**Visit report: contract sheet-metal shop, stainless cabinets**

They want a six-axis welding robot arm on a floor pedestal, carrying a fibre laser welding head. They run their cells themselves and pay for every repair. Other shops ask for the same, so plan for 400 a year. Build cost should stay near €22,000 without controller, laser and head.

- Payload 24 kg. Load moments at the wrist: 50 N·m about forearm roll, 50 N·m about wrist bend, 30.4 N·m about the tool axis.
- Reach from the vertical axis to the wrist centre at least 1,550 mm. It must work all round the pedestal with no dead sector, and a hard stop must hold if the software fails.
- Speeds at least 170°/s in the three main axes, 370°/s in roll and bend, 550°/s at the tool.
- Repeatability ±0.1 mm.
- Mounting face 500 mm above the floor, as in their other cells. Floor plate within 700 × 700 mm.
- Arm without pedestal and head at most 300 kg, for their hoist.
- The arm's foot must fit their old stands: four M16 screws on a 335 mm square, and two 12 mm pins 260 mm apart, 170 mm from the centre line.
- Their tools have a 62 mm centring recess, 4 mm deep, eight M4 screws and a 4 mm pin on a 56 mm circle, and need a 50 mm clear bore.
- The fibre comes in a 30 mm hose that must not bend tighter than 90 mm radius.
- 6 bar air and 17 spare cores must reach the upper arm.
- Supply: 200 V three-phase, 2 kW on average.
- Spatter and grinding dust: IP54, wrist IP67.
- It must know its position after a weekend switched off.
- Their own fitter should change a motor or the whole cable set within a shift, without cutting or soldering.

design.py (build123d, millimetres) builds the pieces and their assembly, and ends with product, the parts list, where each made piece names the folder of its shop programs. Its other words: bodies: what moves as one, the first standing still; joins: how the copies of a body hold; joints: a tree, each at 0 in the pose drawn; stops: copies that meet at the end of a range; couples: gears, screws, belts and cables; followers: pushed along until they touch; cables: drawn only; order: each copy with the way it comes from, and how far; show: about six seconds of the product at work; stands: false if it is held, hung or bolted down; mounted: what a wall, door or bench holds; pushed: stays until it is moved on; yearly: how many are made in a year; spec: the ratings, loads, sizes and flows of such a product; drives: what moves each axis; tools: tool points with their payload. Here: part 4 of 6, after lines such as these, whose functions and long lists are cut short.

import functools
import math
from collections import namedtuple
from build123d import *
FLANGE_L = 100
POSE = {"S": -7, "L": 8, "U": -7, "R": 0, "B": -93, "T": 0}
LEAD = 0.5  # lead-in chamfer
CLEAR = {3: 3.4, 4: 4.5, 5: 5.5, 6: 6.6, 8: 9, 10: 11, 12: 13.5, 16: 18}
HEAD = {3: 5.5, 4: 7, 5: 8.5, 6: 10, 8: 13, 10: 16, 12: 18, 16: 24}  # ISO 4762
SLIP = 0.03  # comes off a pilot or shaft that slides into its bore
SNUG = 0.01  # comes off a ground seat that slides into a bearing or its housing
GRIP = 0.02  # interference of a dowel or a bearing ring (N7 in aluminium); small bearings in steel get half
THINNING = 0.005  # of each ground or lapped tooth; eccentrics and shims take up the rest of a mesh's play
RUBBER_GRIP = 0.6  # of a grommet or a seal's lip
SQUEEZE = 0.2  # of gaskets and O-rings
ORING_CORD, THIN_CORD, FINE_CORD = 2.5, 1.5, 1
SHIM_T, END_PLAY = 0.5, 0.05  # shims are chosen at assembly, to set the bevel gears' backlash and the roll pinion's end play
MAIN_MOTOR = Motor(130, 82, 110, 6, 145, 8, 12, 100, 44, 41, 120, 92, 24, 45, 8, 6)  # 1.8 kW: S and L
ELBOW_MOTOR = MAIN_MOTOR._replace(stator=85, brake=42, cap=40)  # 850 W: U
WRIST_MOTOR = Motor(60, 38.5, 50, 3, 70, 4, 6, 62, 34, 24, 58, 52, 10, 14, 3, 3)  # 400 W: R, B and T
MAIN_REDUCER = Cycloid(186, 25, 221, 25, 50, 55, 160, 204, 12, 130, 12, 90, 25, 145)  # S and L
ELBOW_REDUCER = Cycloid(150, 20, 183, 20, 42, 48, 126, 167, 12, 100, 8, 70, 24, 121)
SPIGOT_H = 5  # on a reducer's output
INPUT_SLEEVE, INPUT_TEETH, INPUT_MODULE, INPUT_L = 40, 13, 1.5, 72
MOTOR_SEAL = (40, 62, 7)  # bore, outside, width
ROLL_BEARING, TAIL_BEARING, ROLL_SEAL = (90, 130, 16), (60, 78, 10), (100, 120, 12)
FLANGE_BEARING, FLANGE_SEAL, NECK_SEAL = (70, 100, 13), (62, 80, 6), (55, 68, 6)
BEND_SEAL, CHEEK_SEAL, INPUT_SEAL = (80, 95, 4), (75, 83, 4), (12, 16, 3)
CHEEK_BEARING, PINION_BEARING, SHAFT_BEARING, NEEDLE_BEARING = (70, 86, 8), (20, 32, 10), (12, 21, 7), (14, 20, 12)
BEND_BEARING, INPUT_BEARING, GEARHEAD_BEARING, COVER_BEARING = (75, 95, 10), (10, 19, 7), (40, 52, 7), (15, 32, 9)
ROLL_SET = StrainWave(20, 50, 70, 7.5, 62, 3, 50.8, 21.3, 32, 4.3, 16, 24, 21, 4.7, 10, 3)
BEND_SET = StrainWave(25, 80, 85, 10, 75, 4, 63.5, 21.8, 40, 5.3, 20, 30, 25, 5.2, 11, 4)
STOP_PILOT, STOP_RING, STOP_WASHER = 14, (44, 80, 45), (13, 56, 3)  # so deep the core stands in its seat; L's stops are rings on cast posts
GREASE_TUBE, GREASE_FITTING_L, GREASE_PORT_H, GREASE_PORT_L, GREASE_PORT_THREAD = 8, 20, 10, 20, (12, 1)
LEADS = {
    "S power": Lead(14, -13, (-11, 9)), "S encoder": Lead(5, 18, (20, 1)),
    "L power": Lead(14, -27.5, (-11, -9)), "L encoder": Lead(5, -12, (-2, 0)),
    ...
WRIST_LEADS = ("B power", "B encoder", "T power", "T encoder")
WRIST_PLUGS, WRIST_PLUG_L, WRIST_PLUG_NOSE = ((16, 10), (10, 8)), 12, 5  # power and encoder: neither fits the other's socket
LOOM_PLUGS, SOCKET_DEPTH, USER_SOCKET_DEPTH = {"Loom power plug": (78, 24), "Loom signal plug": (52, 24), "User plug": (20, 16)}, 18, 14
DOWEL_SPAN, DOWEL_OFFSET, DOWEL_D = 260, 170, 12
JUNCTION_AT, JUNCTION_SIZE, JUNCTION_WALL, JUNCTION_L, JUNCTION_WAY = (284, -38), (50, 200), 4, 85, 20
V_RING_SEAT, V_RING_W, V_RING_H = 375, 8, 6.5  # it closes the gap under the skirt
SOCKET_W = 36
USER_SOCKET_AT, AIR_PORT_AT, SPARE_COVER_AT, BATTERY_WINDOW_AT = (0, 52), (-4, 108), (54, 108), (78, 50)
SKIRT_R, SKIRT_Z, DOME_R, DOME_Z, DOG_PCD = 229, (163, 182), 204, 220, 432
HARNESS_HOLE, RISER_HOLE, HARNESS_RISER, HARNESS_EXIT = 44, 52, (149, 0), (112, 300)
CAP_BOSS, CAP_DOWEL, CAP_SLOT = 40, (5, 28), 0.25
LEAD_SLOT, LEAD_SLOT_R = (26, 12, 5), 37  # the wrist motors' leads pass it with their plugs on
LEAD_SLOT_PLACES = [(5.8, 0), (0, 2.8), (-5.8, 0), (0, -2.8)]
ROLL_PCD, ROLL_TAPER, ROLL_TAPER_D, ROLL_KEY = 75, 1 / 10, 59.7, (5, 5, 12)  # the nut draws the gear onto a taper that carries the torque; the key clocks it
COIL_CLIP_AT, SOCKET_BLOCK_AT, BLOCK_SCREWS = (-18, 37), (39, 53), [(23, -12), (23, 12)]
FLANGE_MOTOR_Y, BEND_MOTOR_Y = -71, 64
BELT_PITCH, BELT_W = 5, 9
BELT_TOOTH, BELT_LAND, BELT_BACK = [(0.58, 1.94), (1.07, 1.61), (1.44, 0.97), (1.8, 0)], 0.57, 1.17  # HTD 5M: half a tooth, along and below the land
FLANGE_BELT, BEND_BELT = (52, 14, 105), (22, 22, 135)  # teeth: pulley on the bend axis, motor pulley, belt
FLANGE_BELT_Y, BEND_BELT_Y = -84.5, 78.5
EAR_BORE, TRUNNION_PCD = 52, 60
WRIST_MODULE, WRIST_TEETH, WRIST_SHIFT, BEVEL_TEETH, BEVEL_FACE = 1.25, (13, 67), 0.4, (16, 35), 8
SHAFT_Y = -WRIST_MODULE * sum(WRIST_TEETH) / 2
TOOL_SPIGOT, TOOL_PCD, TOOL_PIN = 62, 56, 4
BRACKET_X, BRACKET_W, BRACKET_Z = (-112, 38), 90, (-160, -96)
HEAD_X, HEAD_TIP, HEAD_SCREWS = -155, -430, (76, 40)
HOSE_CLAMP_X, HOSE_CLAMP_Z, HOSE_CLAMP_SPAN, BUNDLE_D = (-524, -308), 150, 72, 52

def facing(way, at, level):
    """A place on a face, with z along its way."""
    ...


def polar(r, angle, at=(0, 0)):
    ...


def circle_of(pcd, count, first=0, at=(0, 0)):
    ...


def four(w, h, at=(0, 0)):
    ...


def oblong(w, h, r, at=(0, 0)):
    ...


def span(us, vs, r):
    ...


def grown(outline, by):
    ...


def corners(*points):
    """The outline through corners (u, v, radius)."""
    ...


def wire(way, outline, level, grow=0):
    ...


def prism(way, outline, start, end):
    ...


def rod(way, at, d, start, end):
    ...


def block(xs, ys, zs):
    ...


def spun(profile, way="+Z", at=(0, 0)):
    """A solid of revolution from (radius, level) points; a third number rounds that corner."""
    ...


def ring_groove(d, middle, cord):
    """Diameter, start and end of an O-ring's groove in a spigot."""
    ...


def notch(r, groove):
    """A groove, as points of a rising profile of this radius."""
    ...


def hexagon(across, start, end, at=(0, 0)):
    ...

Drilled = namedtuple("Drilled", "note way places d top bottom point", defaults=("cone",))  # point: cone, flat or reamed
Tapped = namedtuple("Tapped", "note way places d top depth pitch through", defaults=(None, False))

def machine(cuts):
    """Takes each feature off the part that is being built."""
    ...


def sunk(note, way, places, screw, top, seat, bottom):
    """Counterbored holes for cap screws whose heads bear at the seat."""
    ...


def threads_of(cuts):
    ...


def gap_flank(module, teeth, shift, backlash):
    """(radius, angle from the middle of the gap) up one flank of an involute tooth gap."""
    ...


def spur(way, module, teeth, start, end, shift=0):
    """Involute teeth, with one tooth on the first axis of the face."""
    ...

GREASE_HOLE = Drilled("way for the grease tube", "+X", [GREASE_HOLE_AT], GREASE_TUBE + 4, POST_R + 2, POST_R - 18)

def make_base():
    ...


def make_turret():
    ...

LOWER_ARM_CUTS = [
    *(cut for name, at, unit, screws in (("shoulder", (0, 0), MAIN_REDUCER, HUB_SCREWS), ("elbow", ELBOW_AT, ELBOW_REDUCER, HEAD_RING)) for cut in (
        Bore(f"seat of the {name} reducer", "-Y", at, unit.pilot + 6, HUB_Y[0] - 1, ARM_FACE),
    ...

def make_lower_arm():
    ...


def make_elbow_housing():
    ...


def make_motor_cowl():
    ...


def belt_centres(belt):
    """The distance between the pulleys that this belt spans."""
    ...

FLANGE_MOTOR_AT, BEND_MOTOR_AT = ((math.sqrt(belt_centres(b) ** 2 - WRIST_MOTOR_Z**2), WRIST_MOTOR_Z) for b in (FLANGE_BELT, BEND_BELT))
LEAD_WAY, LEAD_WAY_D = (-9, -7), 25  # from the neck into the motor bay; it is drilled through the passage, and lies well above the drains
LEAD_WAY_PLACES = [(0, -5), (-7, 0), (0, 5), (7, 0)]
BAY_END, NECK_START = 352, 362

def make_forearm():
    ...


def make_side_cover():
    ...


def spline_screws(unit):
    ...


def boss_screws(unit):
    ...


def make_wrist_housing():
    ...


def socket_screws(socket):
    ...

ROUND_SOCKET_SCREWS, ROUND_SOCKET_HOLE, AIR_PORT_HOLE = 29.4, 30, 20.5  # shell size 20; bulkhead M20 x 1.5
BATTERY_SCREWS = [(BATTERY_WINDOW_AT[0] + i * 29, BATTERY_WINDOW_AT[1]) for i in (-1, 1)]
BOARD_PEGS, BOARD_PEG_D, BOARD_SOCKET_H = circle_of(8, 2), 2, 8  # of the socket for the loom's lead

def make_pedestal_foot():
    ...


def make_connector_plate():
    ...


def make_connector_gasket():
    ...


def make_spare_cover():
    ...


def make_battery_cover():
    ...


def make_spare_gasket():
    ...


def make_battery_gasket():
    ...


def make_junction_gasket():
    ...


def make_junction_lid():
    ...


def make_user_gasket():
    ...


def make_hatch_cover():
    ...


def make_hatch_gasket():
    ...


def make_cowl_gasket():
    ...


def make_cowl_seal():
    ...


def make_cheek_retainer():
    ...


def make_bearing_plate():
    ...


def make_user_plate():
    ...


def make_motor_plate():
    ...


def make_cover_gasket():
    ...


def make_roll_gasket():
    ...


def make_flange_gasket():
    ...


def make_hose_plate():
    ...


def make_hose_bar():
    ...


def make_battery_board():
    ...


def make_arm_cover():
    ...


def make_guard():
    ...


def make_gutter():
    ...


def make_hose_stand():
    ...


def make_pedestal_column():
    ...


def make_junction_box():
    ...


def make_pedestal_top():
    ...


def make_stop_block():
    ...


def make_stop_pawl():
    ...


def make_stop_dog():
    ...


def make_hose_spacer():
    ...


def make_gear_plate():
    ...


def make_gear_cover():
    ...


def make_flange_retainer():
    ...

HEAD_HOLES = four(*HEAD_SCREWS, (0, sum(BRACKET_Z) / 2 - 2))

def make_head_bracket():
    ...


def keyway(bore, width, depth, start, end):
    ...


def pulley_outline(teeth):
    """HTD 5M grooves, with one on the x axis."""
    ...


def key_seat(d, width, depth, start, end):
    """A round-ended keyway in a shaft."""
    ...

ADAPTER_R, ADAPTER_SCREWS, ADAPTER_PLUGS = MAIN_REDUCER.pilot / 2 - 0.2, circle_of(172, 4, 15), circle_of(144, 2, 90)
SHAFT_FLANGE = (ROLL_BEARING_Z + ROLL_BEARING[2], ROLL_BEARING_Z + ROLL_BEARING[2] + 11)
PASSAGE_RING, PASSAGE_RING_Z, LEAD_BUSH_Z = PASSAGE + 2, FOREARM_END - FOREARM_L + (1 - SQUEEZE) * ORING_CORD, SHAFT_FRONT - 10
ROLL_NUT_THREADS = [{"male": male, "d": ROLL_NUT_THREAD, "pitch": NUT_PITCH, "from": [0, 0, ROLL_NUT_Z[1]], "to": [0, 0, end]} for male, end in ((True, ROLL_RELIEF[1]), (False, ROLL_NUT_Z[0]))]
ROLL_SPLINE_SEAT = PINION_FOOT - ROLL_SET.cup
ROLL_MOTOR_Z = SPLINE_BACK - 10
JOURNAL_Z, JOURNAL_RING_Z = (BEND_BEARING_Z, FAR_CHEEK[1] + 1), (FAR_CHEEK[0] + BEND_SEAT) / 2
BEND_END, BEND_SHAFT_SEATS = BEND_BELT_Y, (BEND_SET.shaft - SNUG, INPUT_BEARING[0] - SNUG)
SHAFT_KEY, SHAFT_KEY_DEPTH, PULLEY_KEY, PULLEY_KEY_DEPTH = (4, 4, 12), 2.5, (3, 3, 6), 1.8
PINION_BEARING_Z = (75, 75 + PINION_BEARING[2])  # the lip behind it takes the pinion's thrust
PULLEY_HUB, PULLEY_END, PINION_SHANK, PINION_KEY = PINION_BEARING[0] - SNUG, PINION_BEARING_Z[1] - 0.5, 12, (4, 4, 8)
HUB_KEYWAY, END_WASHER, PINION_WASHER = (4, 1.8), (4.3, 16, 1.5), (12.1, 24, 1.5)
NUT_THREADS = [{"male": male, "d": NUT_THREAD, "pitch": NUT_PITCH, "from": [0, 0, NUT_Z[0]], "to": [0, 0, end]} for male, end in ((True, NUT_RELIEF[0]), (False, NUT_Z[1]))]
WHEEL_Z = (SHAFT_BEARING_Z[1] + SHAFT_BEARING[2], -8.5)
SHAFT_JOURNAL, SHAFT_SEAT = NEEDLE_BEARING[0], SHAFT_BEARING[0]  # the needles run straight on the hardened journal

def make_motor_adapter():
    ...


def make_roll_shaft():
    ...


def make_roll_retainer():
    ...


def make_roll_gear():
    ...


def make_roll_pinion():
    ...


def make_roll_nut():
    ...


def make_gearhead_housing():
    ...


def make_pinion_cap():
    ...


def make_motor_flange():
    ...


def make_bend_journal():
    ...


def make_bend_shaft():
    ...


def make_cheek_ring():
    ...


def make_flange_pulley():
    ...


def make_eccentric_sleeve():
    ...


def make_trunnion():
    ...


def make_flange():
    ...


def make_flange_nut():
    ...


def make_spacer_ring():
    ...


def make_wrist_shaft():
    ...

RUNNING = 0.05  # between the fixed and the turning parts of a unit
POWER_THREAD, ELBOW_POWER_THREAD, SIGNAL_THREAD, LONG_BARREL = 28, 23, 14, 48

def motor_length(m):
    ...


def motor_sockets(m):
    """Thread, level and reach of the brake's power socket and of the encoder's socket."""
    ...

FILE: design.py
def shaft_key(d, width, start, end):
    return prism("+X", [(0, start + width / 2, width / 2), (0, end - width / 2, width / 2)], 0, d / 2 + 0.4 * width)


def make_motor_stator(m):
    notch = m.pcd / 2 / math.sqrt(2) - HEAD[m.screw] / 2 - 1
    with BuildPart() as stator:
        with BuildSketch():
            Rectangle(m.square, m.square)
            Circle(m.corner, mode=Mode.INTERSECT)
        extrude(amount=-m.stator)
        with BuildSketch(Plane.XY.offset(-m.flange)):  # the corners are relieved for the screws
            with GridLocations(2 * notch + m.square / 2, 2 * notch + m.square / 2, 2, 2):
                RectangleRounded(m.square / 2, m.square / 2, HEAD[m.screw] / 2)
        extrude(amount=-m.stator, mode=Mode.SUBTRACT)
        for k in range(1, 4):  # joints of the end shields and the stack
            add(rod("+Z", (0, 0), 2 * m.square, -m.stator * k / 4 - 1, -m.stator * k / 4) - block(*[(1 - m.square / 2, m.square / 2 - 1)] * 2, (-m.stator, 0)), mode=Mode.SUBTRACT)
        add(rod("+Z", (0, 0), m.pilot - 2 * SLIP, 0, m.pilot_h))
        add(spun([(0, m.pilot_h), (m.shaft / 2 + RUNNING, m.pilot_h), (m.shaft / 2 + RUNNING, -m.flange), (0.27 * m.square, -m.flange), (0.27 * m.square, -m.stator), (0, -m.stator)]), mode=Mode.SUBTRACT)
        machine([Drilled("", "+Z", circle_of(m.pcd, 4, 45), CLEAR[m.screw], 0, -m.flange, "flat")])
    return stator.part


def small_socket(which):
    """The mouth of a wrist motor's socket, with z outward and x across the motor."""
    return facing("+X", (0, motor_sockets(WRIST_MOTOR)[which][1] - 3 * which), WRIST_MOTOR.square / 2 + 1)


def plug_nose(size, play=0):
    """What a latching plug has in its socket, with the barb of its latch."""
    w, h = (side - 2 + 2 * play for side in size)
    barb = Wire.make_polygon([(-2 - play, h / 2 + up, z) for up, z in ((-0.2, 0.5 - WRIST_PLUG_NOSE - 4 * play), (0.5, play - 2), (-0.2, play - 2))])
    return prism("+Z", oblong(w, h, 2), -WRIST_PLUG_NOSE - play, 0) + Solid.extrude(Face(barb), (4 + 2 * play, 0, 0))


def motor_socket(m, which):
    """Adds a socket to the part that is being built."""
    d, z, reach = motor_sockets(m)[which]
    if m is WRIST_MOTOR:
        add(small_socket(which) * prism("+Z", oblong(WRIST_PLUGS[which][0] + 2, WRIST_PLUGS[which][1] + 2, 1), -10, 0))
        add(small_socket(which) * plug_nose(WRIST_PLUGS[which], 0.1), mode=Mode.SUBTRACT)
    else:
        add(rod("+X", (0, z), d, reach - 16, reach))


def make_motor_brake(m):
    top, low, r, bore = -m.stator, -m.stator - m.brake, m.brake_d / 2, m.shaft / 2 + RUNNING
    ribs = [p for k in range(1, 5) for p in notch(r, (m.brake_d - 3, top - 6 * k + 3, top - 6 * k))] * (m is not WRIST_MOTOR)
    with BuildPart() as brake:
        add(spun([(bore, top), (r, top), *ribs, (r, low, 3), (bore, low), (bore, low + 8), (0.7 * r, low + 8), (0.7 * r, low + 12), (bore, low + 12)]))
        motor_socket(m, 0)
    return brake.part


def make_motor_encoder(m):
    top, low, r = -m.stator - m.brake, -motor_length(m), m.cap_d / 2
    with BuildPart() as encoder:
        add(spun([(0.7 * r, top), (r, top), (r - 1, low, 0.1 * r), (0, low), (0, low + 8), (0.7 * r, low + 8)]))
        motor_socket(m, 1)
    return encoder.part


def motor_end_thread(m):
    return Tapped("", "+Z", [(0, 0)], m.end_screw, m.shaft_l, 3 * m.end_screw)


def make_motor_rotor(m):
    """Shaft and key, magnets, brake disc and code disc."""
    r, core, disc, code, low = m.shaft / 2, 0.27 * m.square - 0.5, 0.35 * m.brake_d - 1, 0.35 * m.cap_d - 2, -m.stator - m.brake
    with BuildPart() as rotor:
        add(spun([(0, m.shaft_l), (r - LEAD, m.shaft_l), (r, m.shaft_l - LEAD), (r, -m.flange - RUNNING), (core, -m.flange - RUNNING), (core, -m.stator + RUNNING), (r, -m.stator + RUNNING),
                  (r, low + 11.7), (disc, low + 11.7), (disc, low + 8.3), (r, low + 8.3), (r, low - 5), (code, low - 5), (code, low - 7), (0, low - 7)]))
        add(shaft_key(m.shaft, m.key, m.pilot_h + 2, m.shaft_l - 1))
        machine([motor_end_thread(m)])
    return rotor.part


def plug_outlet(thread, barrel):
    r = thread / 2 + 1.5
    return (0, -2.2 * r, barrel + 0.8 * r)


def make_plug(thread, barrel):
    """An angled plug with a coupling nut; its lead leaves toward -y."""
    r, (_, end, level) = thread / 2 + 1.5, plug_outlet(thread, barrel)
    with BuildPart() as plug:
        add(spun([(0, 0), (thread / 2, 0), (thread / 2, -7), (r + 1, -7), (r + 1, 2), (r, 2), (r, barrel + 1.55 * r, 0.6 * r), (0, barrel + 1.55 * r)]))
        add(spun([(0, 0), (0.7 * r, 0), (0.7 * r, -1.6 * r), (0.55 * r, end), (0, end)], "+Y", (0, level)))
    return plug.part


def make_latching_plug(size):
    with BuildPart() as plug:
        add([prism("+Z", oblong(*size, 3), 0, WRIST_PLUG_L), plug_nose(size)])
        add(prism("+Z", oblong(size[0] - 4, size[1] - 4, 1), -WRIST_PLUG_NOSE, 0), mode=Mode.SUBTRACT)
    return plug.part


# ================================================================ reducers
# Cycloidal units: z = 0 is the seat of the case, and the output lies toward +z.
CASE_RING_Z, FACE_RING_OVER = -6, 10.5  # O-rings: round the case's pilot, and in the output's face, so much larger than its spigot


def main_bearings(u, play):
    """The two angular bearings, as ridges on the carrier."""
    r = u.carrier / 2
    return [p for z in (-4, u.body_h - 10) for p in ((r - play, z - 5), (r + 5 - play, z), (r - play, z + 5))]


def case_threads(u):
    return [Tapped("", "-Z", ADAPTER_SCREWS, 6, -u.pilot_h, 14)] * (u is MAIN_REDUCER)


def make_reducer_case(u):
    r = u.pilot / 2 - SLIP
    with BuildPart() as case:
        add(spun([(u.carrier / 2, 1 - u.pilot_h), (u.carrier / 2 + LEAD, -u.pilot_h), (r - 1, -u.pilot_h), (r, 1 - u.pilot_h), *notch(r, ring_groove(u.pilot, CASE_RING_Z, ORING_CORD)), (r, 0), (u.flange / 2, 0), (u.flange / 2, u.flange_h),
                  (r, u.flange_h), (r, u.body_h), (u.carrier / 2, u.body_h), *main_bearings(u, 0)[::-1]]))
        machine([Drilled("", "+Z", circle_of(u.pcd, u.screws, 15), CLEAR[8], u.flange_h, 0, "flat"), *case_threads(u)])
    return case.part


def carrier_threads(u):
    return [Tapped("", "+Z", circle_of(u.out_pcd, u.out_screws), 10, u.face_h, 22)]


def make_reducer_carrier(u):
    r, low, step, spigot = u.carrier / 2 - RUNNING, 7 - u.pilot_h, MAIN_MOTOR.shaft_l + 7 - u.pilot_h - u.wall, u.spigot / 2 - SLIP / 3
    with BuildPart() as carrier:
        add(spun([(INPUT_SLEEVE / 2 + 2, low), (r, low), *main_bearings(u, RUNNING), (r, u.face_h), (spigot, u.face_h), (spigot, u.face_h + SPIGOT_H - LEAD), (spigot - LEAD, u.face_h + SPIGOT_H),
                  (12, u.face_h + SPIGOT_H), (12, step), (INPUT_SLEEVE / 2 + 2, step)]))
        with BuildSketch(Plane.XY.offset(u.face_h)):
            Circle((u.spigot + FACE_RING_OVER) / 2 + 0.7 * ORING_CORD)
            Circle((u.spigot + FACE_RING_OVER) / 2 - 0.7 * ORING_CORD, mode=Mode.SUBTRACT)
        extrude(amount=(SQUEEZE - 1) * ORING_CORD, mode=Mode.SUBTRACT)
        machine(carrier_threads(u))
    return carrier.part


def make_input_gear():
    """In its motor's frame; it slides onto the keyed shaft, and an end screw holds it."""
    m = MAIN_MOTOR
    with BuildPart() as gear:
        add(spun([(m.shaft / 2, m.pilot_h + 1), (INPUT_SLEEVE / 2, m.pilot_h + 1), (INPUT_SLEEVE / 2, m.shaft_l + 2), (INPUT_SLEEVE / 2 - 2, m.shaft_l + 5), (0, m.shaft_l + 5), (0, m.shaft_l), (m.shaft / 2, m.shaft_l)]))
        add(spur("+Z", INPUT_MODULE, INPUT_TEETH, m.shaft_l + 5, INPUT_L))
        add(keyway(m.shaft, m.key, 0.4 * m.key + 0.1, 0, m.shaft_l), mode=Mode.SUBTRACT)
        add(rod("+Z", (0, 0), CLEAR[m.end_screw], 0, INPUT_L), mode=Mode.SUBTRACT)
    return gear.part


# Strain wave sets: z = 0 is the circular spline's face on the cup's side, and the cup rises toward +z. Their fine teeth are drawn smooth
def make_circular_spline(u):
    r, bore = (u.d - SNUG) / 2, u.pitch_d / 2 + RUNNING
    with BuildPart() as spline:
        add(spun([(bore, -u.width), (r - LEAD, -u.width), (r, LEAD - u.width), (r, -LEAD), (r - LEAD, 0), (bore, 0)]))
        machine([Drilled("", "+Z", spline_screws(u), CLEAR[u.screw], 0, -u.width, "flat")])
    return spline.part


def make_flexspline(u):
    r, t = u.pitch_d / 2, 0.012 * u.pitch_d
    with BuildPart() as cup:
        add(spun([(r - 1.5 * t, -u.width), (r, -u.width), (r, 0), (r - t / 2, t), (r - t / 2, u.cup - 1, 3 * t), (u.boss / 2, u.cup - 1), (u.boss / 2, u.cup), (u.bore / 2, u.cup),
                  (u.bore / 2, u.cup - u.boss_t), (u.boss / 2, u.cup - u.boss_t), (u.boss / 2, u.cup - 1 - t), (r - 1.5 * t, u.cup - 1 - t, 2 * t)]))
        machine([Drilled("", "+Z", boss_screws(u), CLEAR[5], u.cup, 0, "flat")])
    return cup.part


def make_wave_generator(u, web):
    """It is keyed to its shaft. With a web, an end screw clamps it to the shaft's end."""
    r, cam, low = u.shaft / 2, 0.482 * u.pitch_d - RUNNING, -u.width - u.hub_h
    end = [(CLEAR[3] / 2, 0), (CLEAR[3] / 2, -web), (r, -web)] if web else [(r, 0)]
    with BuildPart() as generator:
        add(spun([(r, low), (u.hub / 2, low), (u.hub / 2, 0.3 - u.width), (cam, 0.3 - u.width), (cam, 0), *end]))
        add(keyway(u.shaft, u.key, 0.45 * u.key, low, -web), mode=Mode.SUBTRACT)
    return generator.part


# ================================================================ belts, pulleys and bevel gears
PULLEY_WEB = 2


def make_pulley(teeth, hub, belt, end, flanged=True):
    """Keyed on a 10 shaft, and held by an end screw through its web at z = end."""
    r, face = teeth * BELT_PITCH / (2 * math.pi) - BELT_LAND, (belt - BELT_W / 2 - 0.3, belt + BELT_W / 2 + 0.3)
    with BuildPart() as pulley:
        add(prism("+Z", pulley_outline(teeth), *face))
        add(rod("+Z", (0, 0), 13.5, hub, face[0]))
        if flanged:
            add([rod("+Z", (0, 0), 2 * r + 4, z, z + 0.6) for z in (face[0] - 0.6, face[1])])
        add(spun([(0, hub), (5, hub), (5, end), (CLEAR[3] / 2, end), (CLEAR[3] / 2, end + PULLEY_WEB), (4, end + PULLEY_WEB), (4, face[1] + 1), (0, face[1] + 1)]), mode=Mode.SUBTRACT)
        add(keyway(10, 3, 1.3, hub, end), mode=Mode.SUBTRACT)
    return pulley.part


def belt_path(belt, s, h):
    """The point s along the pitch line, clockwise from the top of the first pulley, and h outside it."""
    (r1, r2), c = (n * BELT_PITCH / (2 * math.pi) for n in belt[:2]), belt_centres(belt)
    a, s = math.asin((r1 - r2) / c), s % (BELT_PITCH * belt[2])
    run, wrap = c * math.cos(a), r2 * (math.pi - 2 * a)
    if s < run:
        return ((r1 + h) * math.sin(a) + s * math.cos(a), (r1 + h) * math.cos(a) - s * math.sin(a))
    if s < run + wrap:
        return polar(r2 + h, 90 - math.degrees(a + (s - run) / r2), (c, 0))
    if s < 2 * run + wrap:
        s -= run + wrap
        return (c + (r2 + h) * math.sin(a) - s * math.cos(a), -(r2 + h) * math.cos(a) - s * math.sin(a))
    return polar(r1 + h, math.degrees(a - (s - 2 * run - wrap) / r1) - 90)


def belt_phase(belt, groove):
    """With a groove of the first pulley at this angle: where the teeth start, and the angle of a groove of the motor's pulley."""
    (r1, r2), c = (n * BELT_PITCH / (2 * math.pi) for n in belt[:2]), belt_centres(belt)
    a = math.asin((r1 - r2) / c)
    start = r1 * (math.radians(90 - groove) - a) % BELT_PITCH
    return start, 90 - math.degrees(a + (start - c * math.cos(a)) % BELT_PITCH / r2)

def make_belt(belt, groove):
    start = belt_phase(belt, groove)[0]
    tooth = [(side * u, -BELT_LAND - depth) for side in (-1, 1) for u, depth in BELT_TOOTH[::side]]
    inside = [(*belt_path(belt, start + k * BELT_PITCH + u, h + 0.02), -BELT_W / 2) for k in range(belt[2]) for u, h in tooth]
    back = [(x, 0, n * BELT_PITCH / (2 * math.pi) + BELT_BACK) for x, n in zip((0, belt_centres(belt)), belt)]
    with BuildPart() as piece:
        extrude(Face(wire("+Z", back, -BELT_W / 2), [Wire.make_polygon(inside)]), amount=BELT_W, dir=(0, 0, 1))
    return piece.part


def bevel(teeth, mate, first, hub):
    """A straight bevel gear with its apex at the origin; hub goes on from its back as (radius, z)."""
    cone, length = math.atan2(teeth, mate), WRIST_MODULE * math.hypot(teeth, mate) / 2
    virtual, toe = teeth / math.cos(cone), 1 - BEVEL_FACE / length
    heel = lambda h: (length * math.sin(cone) + h * math.cos(cone), length * math.cos(cone) - h * math.sin(cone))
    root, tip = heel(-1.8 * WRIST_MODULE), heel(WRIST_MODULE)
    flank = [(r * math.sin(math.radians(a)), r * math.cos(math.radians(a)) - WRIST_MODULE * virtual / 2) for r, a in gap_flank(WRIST_MODULE, virtual, 0, 4 * THINNING)]
    flank.append((flank[-1][0] + 0.2, flank[-1][1] + 0.4))
    gap = [Vector(heel(h)[0], side * t, heel(h)[1]) for side in (-1, 1) for t, h in flank[::side]]
    cutter = Solid.make_loft([Wire.make_polygon([p * k for p in gap]) for k in (toe - 0.08, 1.08)], ruled=True)
    with BuildPart() as gear:
        add(spun([(0, root[1] * toe), *((r * toe, z * toe) for r, z in (root, tip)), tip, root, (hub[0][0], root[1]), *hub, (0, hub[-1][1])]))
        add([Rot(0, 0, (k + first) * 360 / teeth) * cutter for k in range(teeth)], mode=Mode.SUBTRACT)
    return gear.part


PINION_BACK, PINION_END = PINION_BEARING_Z[0] - PINION_WASHER[2] - SHIM_T, PULLEY_END - 0.5  # the end screw clamps pulley, bearing, washer and shim
PINION_END_THREAD = Tapped("", "+Z", [(0, 0)], 4, PINION_END + SHAFT_Y, 10)
WHEEL_TOP = WHEEL_Z[1] + 0.3


def make_bevel_pinion():
    with BuildPart() as pinion:
        add(bevel(*BEVEL_TEETH, 0, [(7.8, PINION_BACK + SHAFT_Y), (PINION_SHANK / 2, PINION_BACK + SHAFT_Y), (PINION_SHANK / 2, PINION_END + SHAFT_Y)]))
        machine([PINION_END_THREAD, key_seat(PINION_SHANK, PINION_KEY[0], SHAFT_KEY_DEPTH, PINION_END + SHAFT_Y - PINION_KEY[2] - 2, PINION_END + SHAFT_Y + 3)])
    return pinion.part


def make_bevel_wheel():
    """It is pressed onto the wrist shaft over a key, and an end screw holds it on its shim."""
    with BuildPart() as wheel:
        add(bevel(*BEVEL_TEETH[::-1], 0.25, [(19, 15), (10, 15), (10, -WHEEL_Z[0] - SHIM_T)]))
        add([rod("+Z", (0, 0), SHAFT_SEAT - GRIP, 0, -WHEEL_Z[0]), rod("+Z", (0, 0), END_WASHER[1] + 1, 0, -WHEEL_TOP)], mode=Mode.SUBTRACT)
        add(keyway(SHAFT_SEAT, *HUB_KEYWAY, 0, -WHEEL_Z[0]), mode=Mode.SUBTRACT)
    return wheel.part


# ================================================================ bearings, seals and fasteners
def make_ring(size, outer):
    """One ring of a bearing; its balls or rollers are drawn as a ridge on the inner ring."""
    d, big, width = size
    mid, row, edge = (d + big) / 4, min(big - d, 2 * width) / 9, min(LEAD, width / 16)
    track = lambda r: [(r, width / 2 - row), (mid + row + (RUNNING if outer else 0), width / 2), (r, width / 2 + row)]
    with BuildPart() as ring:
        if outer:
            add(spun([(mid + row / 2, 0), *track(mid + RUNNING), (mid + row / 2, width), (big / 2 - edge, width), (big / 2, width - edge), (big / 2, edge), (big / 2 - edge, 0)]))
        else:
            add(spun([(mid - row / 2, 0), *track(mid), (mid - row / 2, width), (d / 2 + edge, width), (d / 2, width - edge), (d / 2, edge), (d / 2 + edge, 0)]))
    return ring.part


def make_needle_bearing():
    """Ring, cage and needles as one."""
    r, big, width = NEEDLE_BEARING[0] / 2 + RUNNING / 2, NEEDLE_BEARING[1] / 2, NEEDLE_BEARING[2]
    with BuildPart() as ring:
        add(spun([(r + 0.5, 0), (big - 0.3, 0), (big, 0.3), (big, width - 0.3), (big - 0.3, width), (r + 0.5, width), (r, width - 1.5), (r, 1.5)]))
    return ring.part


def make_seal(size):
    """A rotary shaft seal, with its air side on z = 0. Its lip is under size, and its rubber skin over."""
    r, h, w = (size[0] - RUBBER_GRIP) / 2, (size[1] - size[0] + 1.5 * RUBBER_GRIP) / 2, size[2]
    with BuildPart() as seal:
        add(spun([(r + a * h, b * w) for a, b in ((0.25, 0), (0.93, 0), (1, 0.1), (1, 0.9), (0.93, 1), (0.75, 1), (0.72, 0.28), (0.34, 0.28), (0.36, 0.9), (0.22, 0.95), (0, 0.72), (0.2, 0.28))]))
    return seal.part


def make_o_ring(bore, cord):
    with BuildPart() as ring:
        Torus((bore + cord) / 2, cord / 2)
    return ring.part


def make_end_cap():
    wall = 2
    r = EAR_BORE / 2 + SQUEEZE * wall
    with BuildPart() as cap:
        add(spun([(0, 0), (r, 0), (r, 3.2), (r - wall, 3.2), (r - wall, 1.5), (0, 1.5)]))
    return cap.part


# Grommets, bushes and inserts are split to go round the leads, and close on each of them when they are pressed home. A way is (u, v, diameter).
TRUNK_WAYS = [(*lead.trunk, lead.d) for lead in LEADS.values()]
ARM_WAYS = [(*lead.arm, lead.d) for lead in LEADS.values() if lead.arm]
ELBOW_WAYS = [(lead.arm[0], -lead.arm[1], lead.d) for name, lead in LEADS.items() if lead.arm and name != "earth"]
JUNCTION_WAYS = [(-2, 4, 2), (2, 4, 2), (0, -3, 4)]
SLOT_WAYS, BAY_WAYS = ([(*at, LEADS[name].d) for at, name in zip(places, WRIST_LEADS)] for places in (LEAD_SLOT_PLACES, LEAD_WAY_PLACES))


def make_grommet(hole, ways):
    r = (hole + RUBBER_GRIP) / 2
    with BuildPart() as grommet:
        add(spun([(0, -9), (r - 1, -9), (r, -8), (r, 0), (r + 4, 0), (r + 4, 4, 2), (0, 4)]))
        add([rod("+Z", (u, v), d, -9, 4) for u, v, d in ways], mode=Mode.SUBTRACT)
    return grommet.part


def make_insert(outline, length, ways):
    with BuildPart() as insert:
        add(prism("+Z", outline, 0, length))
        add([rod("+Z", (u, v), d, 0, length) for u, v, d in ways], mode=Mode.SUBTRACT)
    return insert.part


def make_v_ring():
    """Stretched onto the drum, with its lip bent against the skirt."""
    r, lip = (V_RING_SEAT - RUBBER_GRIP) / 2, V_RING_W + 0.3
    with BuildPart() as seal:
        add(spun([(r, 0), (r + V_RING_H - 1.5, 0), (r + V_RING_H - 1.5, 3.5), (r + 2, 4.5), (r + V_RING_H, lip - 1), (r + V_RING_H, lip), (r + V_RING_H - 1, lip), (r, 5)]))
    return seal.part


def make_sleeve(bore, outside, length):
    with BuildPart() as sleeve:
        with BuildSketch():
            Circle(outside / 2)
            Circle(bore / 2, mode=Mode.SUBTRACT)
        extrude(amount=length)
    return sleeve.part


def make_key(form, width, height, length):
    with BuildPart() as key:
        with BuildSketch(Plane.YZ):
            if form == "A":
                SlotOverall(length, width, rotation=90)
            else:
                Rectangle(width, length)
        extrude(amount=height)
    return key.part


def make_dowel(d, length):
    with BuildPart() as pin:
        Cylinder(d / 2, length, align=(Align.CENTER, Align.CENTER, Align.MIN))
        chamfer(pin.edges().filter_by(GeomType.CIRCLE), 0.1 * d)
    return pin.part


def make_screw(d, length):
    """ISO 4762."""
    tip = min(0.12 * d, 0.6)
    with BuildPart() as screw:
        add(spun([(0, -length), (d / 2 - tip, -length), (d / 2, tip - length), (d / 2, 0), (HEAD[d] / 2, 0), (HEAD[d] / 2, 0.9 * d), (HEAD[d] / 2 - 0.09 * d, d), (0, d)]))
        add(hexagon(0.82 * d, 0.45 * d, d), mode=Mode.SUBTRACT)
    return screw.part


def make_screw_plug(d, length):
    with BuildPart() as plug:
        Cylinder(d / 2, length, align=(Align.CENTER, Align.CENTER, Align.MAX))
        add(hexagon(d / 2, -length / 2, 0), mode=Mode.SUBTRACT)
    return plug.part


def make_set_screw(d, length):
    """ISO 4026."""
    with BuildPart() as screw:
        add(spun([(0, -length), (0.38 * d, -length), (d / 2, 0.12 * d - length), (d / 2, 0), (0, 0)]))
        add(hexagon(d / 2, -0.7 * d, 0), mode=Mode.SUBTRACT)
    return screw.part


def make_standoff(across, length, d, stud):
    with BuildPart() as post:
        add(hexagon(across, 0, length))
        add(rod("+Z", (0, 0), d, -stud, 0))
        add(rod("+Z", (0, 0), d, length - stud - 1, length), mode=Mode.SUBTRACT)
    return post.part


def make_eye_bolt():
    """DIN 580, M12."""
    with BuildPart() as eye:
        add(spun([(0, -20), (6, -20), (6, 0), (15, 0), (15, 6), (8, 12), (0, 12)]))
        with Locations((0, 0, 32)):
            Torus(21, 6, rotation=(90, 0, 0))
    return eye.part


def make_buffer():
    with BuildPart() as buffer:
        add(spun([(0, -14), (4, -14), (4, 0), (33, 0), (33, 26, 7), (24, 26), (24, 23), (0, 23)]))
    return buffer.part


def make_buffer_plate():
    with BuildPart() as disc:
        add(rod("+Z", (0, 0), 48, 23, 25))
    return disc.part


def clip_centre(d):
    return d / 2 + 13, d / 2 + 6


def make_hose_clip(d):
    """A P-clip round a hose that runs along y."""
    with BuildPart() as clip:
        add(prism("+Z", oblong(17, 16, 4), 0, 3))
        add(block((6, 14), (-8, 8), (2.6, d / 2)))
        add(rod("+Y", clip_centre(d), d + 4, -8, 8))
        add(rod("+Y", clip_centre(d), d + 0.4, -9, 9), mode=Mode.SUBTRACT)
        add(rod("+Z", (0, 0), CLEAR[6], 0, 3), mode=Mode.SUBTRACT)
    return clip.part


CLAMP_H, CLAMP_W, CLAMP_SEAT, CLAMP_CORNER, CLAMP_HOLE_PITCH = 66, 22, 44, 20, 15


def make_hose_clamp():
    """Both halves, round a sleeve that runs along x. The three holes in its face take ties."""
    places, half = [(0, j * HOSE_CLAMP_SPAN / 2) for j in (-1, 1)], HOSE_CLAMP_SPAN / 2 + 8
    with BuildPart() as clamp:
        add(prism("+X", corners(*((j * y, z, r) for j in (1, -1) for y, z, r in ((half, 0, 1), (half, CLAMP_H - CLAMP_CORNER, 8), (half - CLAMP_CORNER, CLAMP_H, 8))[::j])), -CLAMP_W / 2, CLAMP_W / 2))
        add(rod("+X", (0, CLAMP_H / 2), BUNDLE_D + 0.4, -CLAMP_W, CLAMP_W), mode=Mode.SUBTRACT)
        machine([*sunk("", "+Z", places, 6, CLAMP_H, CLAMP_SEAT, 0), Drilled("", "+Z", [(0, j * CLAMP_HOLE_PITCH) for j in (-1, 0, 1)], 6, CLAMP_H, CLAMP_H - 5, "flat")])
    return clamp.part


# ================================================================ connectors, battery and head
def rear_socket(depth):
    """The mouth behind a bulkhead socket, which takes a plug of the loom."""
    return facing("-Z", (0, 0), -depth) * Rot(0, 0, 90)


def make_rectangular_socket(socket, plug):
    """A bulkhead housing with its insert and two latches."""
    length = socket[1]
    with BuildPart() as housing:
        add(prism("+Z", [(0, -length / 2 - 4, 6), *oblong(SOCKET_W, length, 4)[:2], (0, length / 2 + 4, 6), *oblong(SOCKET_W, length, 4)[2:]], 0, 4))
        add(prism("+Z", oblong(SOCKET_W - 4, length - 4, 4), 4, 26))
        add(prism("+Z", oblong(SOCKET_W - 9, length - 9, 2), -SOCKET_DEPTH, 0))
        add(rear_socket(SOCKET_DEPTH) * plug_nose(LOOM_PLUGS[plug], 0.1), mode=Mode.SUBTRACT)
        add(prism("+Z", oblong(SOCKET_W - 12, length - 14, 2), 16, 26), mode=Mode.SUBTRACT)
        for j in (-1, 1):
            add(prism("+Z", oblong(SOCKET_W + 2, 10, 2, (0, j * (length / 2 - 14))), 10, 22) - prism("+Z", oblong(SOCKET_W - 6, length, 1), 0, 30))
        machine([Drilled("", "+Z", socket_screws(((0, 0), length)), CLEAR[4], 4, 0, "flat")])
    return housing.part


def make_round_socket():
    """Shell size 20, with its cap on."""
    with BuildPart() as socket:
        add(prism("+Z", oblong(38, 38, 4), 0, 3))
        add(spun([(0, -USER_SOCKET_DEPTH), (14.5, -USER_SOCKET_DEPTH), (14.5, 8), (17.5, 8), (17.5, 24, 3), (0, 24)]))
        add(rear_socket(USER_SOCKET_DEPTH) * plug_nose(LOOM_PLUGS["User plug"], 0.1), mode=Mode.SUBTRACT)
        machine([Drilled("", "+Z", four(ROUND_SOCKET_SCREWS, ROUND_SOCKET_SCREWS), CLEAR[3], 3, 0, "flat")])
    return socket.part


# Four plugs of the loom go into the top of this block, and the forearm's four into its foot. All face -x.
BLOCK_SIZE, BLOCK_FOOT = (16, 42, 88), 4
BLOCK_SOCKETS, BLOCK_INLETS = [(0, 23), (-2, 11), (12, 11), (14, 23)], [(-8, 80), (8, 66), (-8, 66), (8, 80)]


def make_socket_block():
    with BuildPart() as housing:
        for length, height in ((BLOCK_SIZE[0], BLOCK_SIZE[2]), (30, BLOCK_FOOT)):
            add(prism("+Z", span((0, length), (-BLOCK_SIZE[1] / 2, BLOCK_SIZE[1] / 2), 2), 0, height))
        add([facing("-X", at, 0) * plug_nose(WRIST_PLUGS[n % 2], 0.1) for n, at in enumerate(BLOCK_SOCKETS + BLOCK_INLETS)], mode=Mode.SUBTRACT)
        machine([Drilled("", "+Z", BLOCK_SCREWS, CLEAR[5], BLOCK_FOOT, 0, "flat")])
    return housing.part


def make_board_socket():
    """It stands on the battery board, and takes a plug of the loom."""
    w, h = WRIST_PLUGS[1]
    with BuildPart() as socket:
        add(prism("+Z", oblong(w + 2, h + 2, 1), 0, BOARD_SOCKET_H))
        add([rod("+Z", at, BOARD_PEG_D + GRIP, -2, 1) for at in BOARD_PEGS])
        add(Pos(0, 0, BOARD_SOCKET_H) * plug_nose(WRIST_PLUGS[1], 0.1), mode=Mode.SUBTRACT)
    return socket.part


AIR_PORT_H, PIPE_THREAD = 13, (16.662, 1.337)  # R 3/8


def make_air_port():
    """A bulkhead from a pipe thread to a push-in end."""
    with BuildPart() as port:
        add(hexagon(24, 0, AIR_PORT_H))
        add(spun([(0, -22), (8, -22), (8, -12), (10, -12), (10, 0), (0, 0)]))
        add(spun([(0, -22), (4, -22), (4, 1), (PIPE_THREAD[0] / 2, 1), (PIPE_THREAD[0] / 2, AIR_PORT_H), (0, AIR_PORT_H)]), mode=Mode.SUBTRACT)
    return port.part


def make_air_port_nut():
    with BuildPart() as nut:
        add(hexagon(24, 0, 5))
        Cylinder(10, 20, mode=Mode.SUBTRACT)
    return nut.part


def make_grease_fitting():
    """A taper thread, and a union for the tube."""
    with BuildPart() as fitting:
        add([rod("+Z", (0, 0), 10, -8, 0), hexagon(14, 0, 8), rod("+Z", (0, 0), 13, 8, GREASE_FITTING_L)])
        add(rod("+Z", (0, 0), 5, -8, GREASE_FITTING_L), mode=Mode.SUBTRACT)
    return fitting.part


def make_grease_port():
    """It screws into a plate, and has the tube's union inside and the grease gun's thread outside."""
    with BuildPart() as port:
        add([hexagon(17, 0, GREASE_PORT_H), rod("+Z", (0, 0), GREASE_PORT_THREAD[0], -7, 0), rod("+Z", (0, 0), 10.5, -GREASE_PORT_L, -7)])
        add([rod("+Z", (0, 0), 5, -GREASE_PORT_L, 1.5), rod("+Z", (0, 0), 10, 1.5, GREASE_PORT_H)], mode=Mode.SUBTRACT)
    return port.part


TERMINAL_T, TERMINAL_END, EARTH_WASHER = 1, (22, 0, 3.4), (5.3, 10, 0.6)


def make_earth_terminal():
    """A crimp ring for M5; its lead leaves toward +x."""
    with BuildPart() as terminal:
        add(prism("+Z", [(0, 0, 4.75), (10, 0, 2.5)], 0, TERMINAL_T))
        add(rod("+X", TERMINAL_END[1:], 6.6, 8.5, TERMINAL_END[0]))
        add(rod("+Z", (0, 0), EARTH_WASHER[0], 0, TERMINAL_T), mode=Mode.SUBTRACT)
    return terminal.part


BATTERY_THREADS = [Tapped("", "+Z", [(x - BATTERY_WINDOW_AT[0], 0) for x, _ in BATTERY_SCREWS], 4, 0, 11)]


def make_battery_pack():
    with BuildPart() as pack:
        add(prism("+Z", oblong(70, 34, 8), -20, 0))
        machine(BATTERY_THREADS)
    return pack.part


CAMERA_X, SIDE_NOZZLE_X, HEAD_HOSE_AT, HEAD_HOSE_D = HEAD_X - 52, HEAD_X + 66, (-80, -66), 22


def make_laser_head():
    """Fibre socket, collimator, mirror block, focus lens, air knife and nozzle, in the flange's frame."""
    top, low = -FLANGE_L, -190
    with BuildPart() as head:
        add(spun([(0, HEAD_TIP), (9, HEAD_TIP), (17, HEAD_TIP + 14), (19, -345), (21, -345), (21, -302), (44, -302), (44, -295), (28, -295), (28, -284), (44, -284), (44, -277), (33, -277), (33, -271), (45, -271), (45, -264), (36, -264),
                  (36, -253), (44, -253), (44, -246), (39, -246), (39, -215), (35, -215),
                  (35, low), (25, low), (25, -64), (28, -64), (28, -36), (24, -36), (24, 0), (18, 6), (18, 45), (0, 45)], "+Z", (HEAD_X, 0)))
        add(prism("+Z", span((HEAD_X - 36, BRACKET_X[0] - 8), (-30, 30), 4), low, top))
        add(prism("+Z", span((CAMERA_X - 18, HEAD_X), (-18, 18), 4), top - 38, top))
        add(prism("+Z", span((HEAD_X - 38, BRACKET_X[0] - 11), (-32, 32), 5), low + 9, low + 26))  # drawer of the cover glass
        add([rod("+Y", (HEAD_X + x, z), 9, -44, 0) for x, z in ((-24, -206), (24, -232))])  # water and air fittings
        add(block((BRACKET_X[0] - 10, BRACKET_X[0]), (-BRACKET_W / 2, BRACKET_W / 2), (BRACKET_Z[0], top)))
        machine([Drilled("", "-X", HEAD_HOLES, CLEAR[6], BRACKET_X[0] - 10, BRACKET_X[0], "flat")])
    return head.part


def make_head_camera():
    with BuildPart() as camera:
        add([rod("+Z", (CAMERA_X, 0), 22, -FLANGE_L, -58), rod("+Z", (CAMERA_X, 0), 38, -94, -75)])
        add(prism("+Z", oblong(32, 32, 3, (CAMERA_X, 0)), -58, 0))
        add(rod("+Z", (CAMERA_X, 0), 14, 0, 30))
    return camera.part


def make_fibre_plug():
    with BuildPart() as plug:
        add(spun([(0, 45), (20, 45), (20, 85, 3), (15, 85), (15, 125), (0, 125)], "+Z", (HEAD_X, 0)))
    return plug.part


def make_side_nozzle():
    """Shield gas, on an arm under the air knife."""
    with BuildPart() as nozzle:
        add(prism("+Z", [(HEAD_X + 32, 0, 9), (SIDE_NOZZLE_X, 0, 14)], -308, -302))
        add(rod("+Z", (SIDE_NOZZLE_X, 0), 16, HEAD_TIP + 16, -290))
        add(prism("+Z", span((HEAD_X + 24, SIDE_NOZZLE_X + 20), (-14, 14), 6), HEAD_TIP + 2, HEAD_TIP + 18))
    return nozzle.part


def make_nozzle_cap():
    with BuildPart() as cap:
        add(spun([(0, SIDE_NOZZLE_X + 20), (7, SIDE_NOZZLE_X + 20), (7, SIDE_NOZZLE_X + 52, 2), (4, SIDE_NOZZLE_X + 52), (4, SIDE_NOZZLE_X + 58), (0, SIDE_NOZZLE_X + 58)], "+X", (0, HEAD_TIP + 10)))
    return cap.part


def make_head_hose_holder():
    """It reaches round the bracket from the edge of the head's plate, and holds the hose that climbs from the nozzle."""
    side, top = -BRACKET_W / 2, -FLANGE_L - 1
    with BuildPart() as holder:
        add(prism("+Z", span((BRACKET_X[0] - 10, -30), (side - 42, side - 1), 4), top - 26, top))
        add(prism("+Z", span((BRACKET_X[0] + 6, -54), (side - 38, side - 4), 8), top - 48, top - 26))
        add(block((BRACKET_X[0] - 10, BRACKET_X[0]), (side - 8, side), (top - 26, top)))
        add(rod("+Z", HEAD_HOSE_AT, HEAD_HOSE_D + 1, top - 48, top), mode=Mode.SUBTRACT)
    return holder.part


# ================================================================ the pieces, with what they are made of or bought as
BLUE, BLACK, GREY, BEIGE = "#1c1fa8 paint", "black paint", "#4a4a50 paint", "#b9b6a6 paint"
STEEL, GEAR_STEEL, CASE_STEEL = "mild steel S235", "alloy steel 42CrMo4", "case-hardening steel 16MnCr5"
GREY_IRON, DUCTILE_IRON, CAST_ALLOY, ALLOY = "cast iron", "ductile iron", "aluminium A356", "aluminium 6061-T6"
PIECES, SHAPES = {}, {}


def made(make, material, finish, **more):
    folder = make.__name__.removeprefix("make_")
    name = folder.replace("_", " ").capitalize()
    PIECES[name], SHAPES[name] = {"folder": folder, "material": material, "finish": finish, **more}, make


def bought(name, make, sold_as, material=None, finish=None, grams=None, threads=None):
    entry = {"bought": sold_as, "material": material, "finish": finish, "grams": grams, "threads": threads}
    PIECES[name], SHAPES[name] = {key: value for key, value in entry.items() if value}, make


def thread(male, d, pitch, start, end):
    return [{"male": male, "d": d, "pitch": pitch, "from": list(start), "to": list(end)}]


def sized(make, *sizes):
    return functools.partial(make, *sizes)


for make in (make_pedestal_foot, make_pedestal_column, make_pedestal_top):
    made(make, STEEL, BEIGE)
for make in (make_turret, make_lower_arm):
    made(make, DUCTILE_IRON, BLUE)
made(make_base, GREY_IRON, BLUE)
for make in (make_elbow_housing, make_motor_cowl, make_forearm, make_side_cover, make_wrist_housing):
    made(make, CAST_ALLOY, BLUE)
for make in (make_connector_plate, make_spare_cover, make_battery_cover, make_junction_box, make_junction_lid, make_stop_block, make_gutter, make_arm_cover, make_user_plate, make_hatch_cover, make_gear_plate):
    made(make, STEEL, BLUE)
for make in (make_motor_adapter, make_gear_cover, make_roll_retainer, make_flange_retainer):
    made(make, ALLOY, BLUE)
for make in (make_hose_plate, make_hose_stand, make_hose_bar):
    made(make, STEEL, BLACK)
made(make_guard, STEEL, GREY)
for make in (make_motor_plate, make_cheek_retainer, make_bearing_plate):
    made(make, STEEL, "zinc steel")
for make in (make_stop_pawl, make_stop_dog):
    made(make, GEAR_STEEL, "zinc steel")
for make in (make_motor_flange, make_flange_pulley):
    made(make, ALLOY, "aluminium")
for make in (make_hose_spacer, make_head_bracket):
    made(make, ALLOY, BLACK)
for make in (make_connector_gasket, make_spare_gasket, make_battery_gasket, make_junction_gasket, make_cover_gasket, make_roll_gasket, make_flange_gasket, make_user_gasket, make_hatch_gasket, make_cowl_gasket, make_cowl_seal):
    made(make, "rubber NBR", "black rubber")
for make in (make_trunnion, make_spacer_ring, make_cheek_ring, make_eccentric_sleeve, make_bend_journal, make_bend_shaft, make_gearhead_housing, make_pinion_cap):
    made(make, GEAR_STEEL, "steel")
for make in (make_roll_gear, make_roll_pinion, make_wrist_shaft):
    made(make, CASE_STEEL, "steel")
made(make_flange, CASE_STEEL, "steel", threads=NUT_THREADS[:1])
made(make_flange_nut, GEAR_STEEL, "steel", threads=NUT_THREADS[1:])
made(make_roll_shaft, GEAR_STEEL, "steel", threads=ROLL_NUT_THREADS[:1])
made(make_roll_nut, GEAR_STEEL, "steel", threads=ROLL_NUT_THREADS[1:])
made(make_battery_board, "FR4", "#1c6b3c plastic")

for size, m, rating, grams in (("Main", MAIN_MOTOR, "1800 W, 11.5 Nm at 21 A, wound for 5000 rpm", (6300, 2000, 500, 2200)), ("Elbow", ELBOW_MOTOR, "850 W, 5.39 Nm at 8.7 A, wound for 5000 rpm", (4200, 1700, 400, 1400)),
                               ("Wrist", WRIST_MOTOR, "400 W, 1.27 Nm, 6000 rpm", (900, 450, 100, 250))):
    unit = f"AC servo motor 200 V {rating} at most, with 24 V brake and absolute encoder"
    sockets = [thread(True, d, 1, (reach - 7, 0, z), (reach, 0, z)) * (size != "Wrist") for d, z, reach in motor_sockets(m)]
    bought(f"{size} motor stator", sized(make_motor_stator, m), unit, "steel", BLACK, grams[0])
    bought(f"{size} motor brake", sized(make_motor_brake, m), unit, "steel", BLACK, grams[1], sockets[0])
    bought(f"{size} motor encoder", sized(make_motor_encoder, m), unit, "aluminium", BLACK, grams[2], sockets[1])
    bought(f"{size} motor rotor", sized(make_motor_rotor, m), unit, "steel", "steel", grams[3], threads_of([motor_end_thread(m)]))
PLUGS = {"Power plug": (POWER_THREAD, 0, 50, 130), "Long power plug": (POWER_THREAD, LONG_BARREL, 50, 190), "Elbow power plug": (ELBOW_POWER_THREAD, 0, 28, 90), "Signal plug": (SIGNAL_THREAD, 0, 3, 35)}
for name, (d, barrel, amps, grams) in PLUGS.items():
    bought(name, sized(make_plug, d, barrel), f"keyed angled motor plug M{d}, {amps} A" + ", long barrel" * bool(barrel), "zinc", BLACK, grams, thread(False, d, 1, (0, 0, -7), (0, 0, 0)))
SMALL_PLUGS = {"Small power plug": "6 poles, 250 V 10 A", "Small signal plug": "7 poles, 50 V 1 A"}
for which, (name, rating) in enumerate(SMALL_PLUGS.items()):
    bought(name, sized(make_latching_plug, WRIST_PLUGS[which]), f"keyed latching motor plug, {rating}", "PA6", "black plastic", 4)
for (name, size), rating, grams in zip(LOOM_PLUGS.items(), ("400 V: 9 poles of 50 A, 21 of 10 A, and earth", "40 poles, 50 V 10 A", "17 poles, 50 V 5 A"), (60, 30, 8)):
    bought(name, sized(make_latching_plug, size), f"keyed latching plug, {rating}", "PA6", "black plastic", grams)
bought("Socket block", make_socket_block, "junction block with four pairs of keyed sockets, 250 V 10 A", "PA6", "grey plastic", 60)
bought("Board socket", make_board_socket, "keyed board socket for a latching plug, 7 poles, 50 V 1 A, with two press-in pegs", "PA6", "black plastic", 2)
for size, u, rating, grams in (("Main", MAIN_REDUCER, 1225, (5400, 8200)), ("Elbow", ELBOW_REDUCER, 600, (3500, 5100))):
    unit = f"cycloidal reducer {rating} Nm {u.ratio}:1 with main bearings"
    bought(f"{size} reducer case", sized(make_reducer_case, u), unit, "steel", "blackened steel", grams[0], threads_of(case_threads(u)))
    bought(f"{size} reducer carrier", sized(make_reducer_carrier, u), unit, "steel", "steel", grams[1], threads_of(carrier_threads(u)))
    bought(f"{size} input gear", make_input_gear, unit, "steel", "steel", 300)
# O-rings are drawn round, on the floor of their groove.
for name, bore, cord in (*((f"{size} O-ring", ring_groove(u.pilot, 0, ORING_CORD)[0], ORING_CORD) for size, u in (("Main", MAIN_REDUCER), ("Elbow", ELBOW_REDUCER))),
                         *((f"{size} face O-ring", u.spigot + FACE_RING_OVER - ORING_CORD, ORING_CORD) for size, u in (("Main", MAIN_REDUCER), ("Elbow", ELBOW_REDUCER))),
                         *((f"{seat} O-ring", ring_groove(d, 0, THIN_CORD)[0], THIN_CORD) for seat, d in (("Adapter", MAIN_REDUCER.carrier), ("Bend", BEND_SEAL[0]), ("Trunnion", EAR_BORE))),
                         ("Cheek O-ring", CHEEK_BEARING[0], FINE_CORD), ("Passage O-ring", PASSAGE_RING, ORING_CORD)):
    bought(name, sized(make_o_ring, bore, cord), f"O-ring {math.floor(bore)} x {cord} NBR", "rubber NBR", "black rubber")
ROLL_CAM_WEB = ROLL_SPLINE_SEAT - ROLL_MOTOR_Z - WRIST_MOTOR.shaft_l
for axis, kind, u, rating, web, grams in (("Roll", "gearhead", ROLL_SET, "high torque, 33 Nm", ROLL_CAM_WEB, (110, 50, 100)), ("Bend", "reducer", BEND_SET, "63 Nm", 0, (185, 75, 190))):
    unit = f"strain wave reducer, cup component set size {u.size}, {u.ratio}:1, {rating}"
    bought(f"{axis} circular spline", sized(make_circular_spline, u), unit, "steel", "steel", grams[0])
    bought(f"{axis} {kind} flexspline", sized(make_flexspline, u), unit, "steel", "steel", grams[1])
    bought(f"{axis} wave generator", sized(make_wave_generator, u, web), unit, "steel", "steel", grams[2])
unit = f"hardened bevel gear pair, module {WRIST_MODULE}, {BEVEL_TEETH[0]} and {BEVEL_TEETH[1]} teeth"  # sold lapped in pairs
bought("Bevel pinion", make_bevel_pinion, unit + ": pinion", "steel", "steel", threads=threads_of([PINION_END_THREAD]))
bought("Bevel wheel", make_bevel_wheel, unit + ": wheel", "steel", "steel")

BELT_TILT = [math.degrees(math.atan2(side * at[1], at[0])) for side, at in ((-1, BEND_MOTOR_AT), (1, FLANGE_MOTOR_AT))]
BELT_GROOVE = [-BELT_TILT[0], -90 - POSE["B"] - BELT_TILT[1]]
# T's belt pulls 113 N at rated torque and 201 N at the peak; the high-power build bears twice the plain belt's 162 N, on the same pulleys.
for name, belt, groove, build in zip(("Bend belt", "Flange belt"), (BEND_BELT, FLANGE_BELT), BELT_GROOVE, ("", ", high-power build (CXP)")):
    bought(name, sized(make_belt, belt, groove), f"timing belt HTD {BELT_PITCH * belt[2]}-5M-{BELT_W}{build}", "rubber CR", "black rubber", 25)
for name, sizes in (("Bend pulley", (BEND_BELT[0], 4, BEND_BELT_Y - BEND_MOTOR_Y, WRIST_MOTOR.shaft_l)), ("Flange motor pulley", (FLANGE_BELT[1], 4, FLANGE_MOTOR_Y - FLANGE_BELT_Y, WRIST_MOTOR.shaft_l)),
                    ("Bend input pulley", (BEND_BELT[0], JOURNAL_Z[1], BEND_BELT_Y, BEND_END + 0.5, False))):
    bought(name, sized(make_pulley, *sizes), f"timing pulley HTD 5M, {sizes[0]} teeth, bore 10, keyed", "aluminium", "aluminium", round(sizes[0] ** 2 / 20) + 3)

for name, size, kind, grams in (("Roll bearing", ROLL_BEARING, "crossed roller bearing", 750), ("Tail bearing", TAIL_BEARING, "sealed ball bearing 6812", 104), ("Flange bearing", FLANGE_BEARING, "crossed roller bearing", 350),
                                ("Cheek bearing", CHEEK_BEARING, "sealed thin crossed roller bearing", 100), ("Bend bearing", BEND_BEARING, "ball bearing 6815 C3", 150),
                                ("Pinion bearing", PINION_BEARING, "sealed double-row ball bearing 3804", 22), ("Shaft bearing", SHAFT_BEARING, "double-row ball bearing 3801", 8),
                                ("Input bearing", INPUT_BEARING, "sealed double-row ball bearing 3800", 8), ("Gearhead bearing", GEARHEAD_BEARING, "sealed ball bearing 6808", 34),
                                ("Cover bearing", COVER_BEARING, "ball bearing 6002", 30)):
    for side in ("inner", "outer"):
        bought(f"{name} {side} ring", sized(make_ring, size, side == "outer"), "{} {} x {} x {}".format(kind, *size), "steel", "steel", grams // 2)
bought("Needle bearing", make_needle_bearing, "drawn cup needle bearing HK 1412, {} x {} x {}".format(*NEEDLE_BEARING), "steel", "steel", 11)
for name, size in (("Motor seal", MOTOR_SEAL), ("Roll seal", ROLL_SEAL), ("Flange seal", FLANGE_SEAL), ("Neck seal", NECK_SEAL), ("Bend seal", BEND_SEAL), ("Cheek seal", CHEEK_SEAL), ("Input seal", INPUT_SEAL)):
    bought(name, sized(make_seal, size), "rotary shaft seal {} x {} x {} NBR".format(*size), "rubber NBR", "black rubber", math.ceil(size[1] * size[2] * (size[1] - size[0]) / 500))
WEAR_SLEEVE_L, RISER_Z = 18, (DOME_Z - 19, DOME_Z + 6)  # the bush stands above the floor of the tub
bought("End cap", make_end_cap, f"sealing end cap {EAR_BORE} NBR", "rubber NBR", "black rubber", 8)
bought("Skirt seal", make_v_ring, f"V-ring seal VL {V_RING_SEAT} NBR", "rubber NBR", "black rubber", 45)
for name, make, sold_as in (("Grommet", sized(make_grommet, HARNESS_HOLE, ARM_WAYS), f"split rubber grommet {HARNESS_HOLE}, {len(ARM_WAYS)} ways"),
                            ("Elbow grommet", sized(make_grommet, HARNESS_HOLE, ELBOW_WAYS), f"split rubber grommet {HARNESS_HOLE}, {len(ELBOW_WAYS)} ways"),
                            ("Junction grommet", sized(make_grommet, JUNCTION_WAY, JUNCTION_WAYS), f"split rubber grommet {JUNCTION_WAY}, {len(JUNCTION_WAYS)} ways"),
                            ("Riser bush", sized(make_insert, [(0, 0, (RISER_HOLE + RUBBER_GRIP) / 2)], RISER_Z[1] - RISER_Z[0], TRUNK_WAYS), f"split rubber cable bush {RISER_HOLE}, {len(TRUNK_WAYS)} ways"),
                            ("Grease tube bush", sized(make_insert, [(0, 0, (GREASE_HOLE.d + RUBBER_GRIP) / 2)], 16, [(0, 0, GREASE_TUBE)]), f"rubber bush {GREASE_HOLE.d} x {GREASE_TUBE}"),
                            ("Lead bush", sized(make_insert, grown(oblong(*LEAD_SLOT), RUBBER_GRIP / 2), SHAFT_FLANGE[1] - LEAD_BUSH_Z, SLOT_WAYS), "split rubber cable bush {} x {}, 4 ways".format(*LEAD_SLOT)),
                            ("Lead seal", sized(make_insert, [(0, 0, LEAD_WAY_D / 2 + RUBBER_GRIP)], NECK_START - BAY_END, BAY_WAYS), f"split rubber sealing insert {LEAD_WAY_D}, 4 ways")):
    bought(name, make, sold_as, "rubber EPDM", "black rubber")
bought("Wear sleeve", sized(make_sleeve, ROLL_SEAL[0] - 3 * GRIP, ROLL_SEAL[0] + 0.5, WEAR_SLEEVE_L), f"wear sleeve for the seal on a {ROLL_SEAL[0]} shaft", "stainless steel 304", "steel")
for name, bore in (("Wheel shim", SHAFT_SEAT), ("Pinion shim", PINION_SHANK)):
    bought(name, sized(make_sleeve, bore + 0.1, bore + 4, SHIM_T), f"shim ring {bore} x {bore + 4} x {SHIM_T}", "steel", "steel")
bought("Cap shim", sized(make_sleeve, COVER_BEARING[1] - 6, COVER_BEARING[1] - 0.1, SHIM_T), f"shim ring {COVER_BEARING[1] - 6} x {COVER_BEARING[1]} x {SHIM_T}", "steel", "steel")
bought("Earth terminal", make_earth_terminal, "crimp ring terminal M5", "copper", "tin", 2)
bought("Earth washer", sized(make_sleeve, *EARTH_WASHER), "serrated lock washer DIN 6798 for M5", "spring steel", "zinc steel")
for name, size, kind in (("Pinion washer", PINION_WASHER, "hardened support washer"), ("End washer", END_WASHER, "shaft end washer"), ("Stop washer", STOP_WASHER, "large washer")):
    bought(name, sized(make_sleeve, *size), "{} {} x {} x {}".format(kind, *size), "steel", "steel")
bought("Foot washer", sized(make_sleeve, 17, 30, 3), "ISO7089 M16", finish="blackened steel")
for name, size in (("Roll key", ("A", *ROLL_KEY)), ("Shaft key", ("A", *SHAFT_KEY)), ("Pinion key", ("B", *PINION_KEY)), ("Pulley key", ("B", *PULLEY_KEY))):
    bought(name, sized(make_key, *size), "parallel key DIN 6885 {}, {} x {} x {}".format(*size), "steel", "steel")
for name, size in (("Base dowel", (DOWEL_D, 30)), ("Gear case dowel", (6, 24)), ("Cap dowel", CAP_DOWEL), ("Roll dowel", (6, 20)), ("Hose plate dowel", (6, 35)), ("Tool dowel", (TOOL_PIN, 12))):
    bought(name, sized(make_dowel, *size), "ISO2338 {}x{}".format(*size))
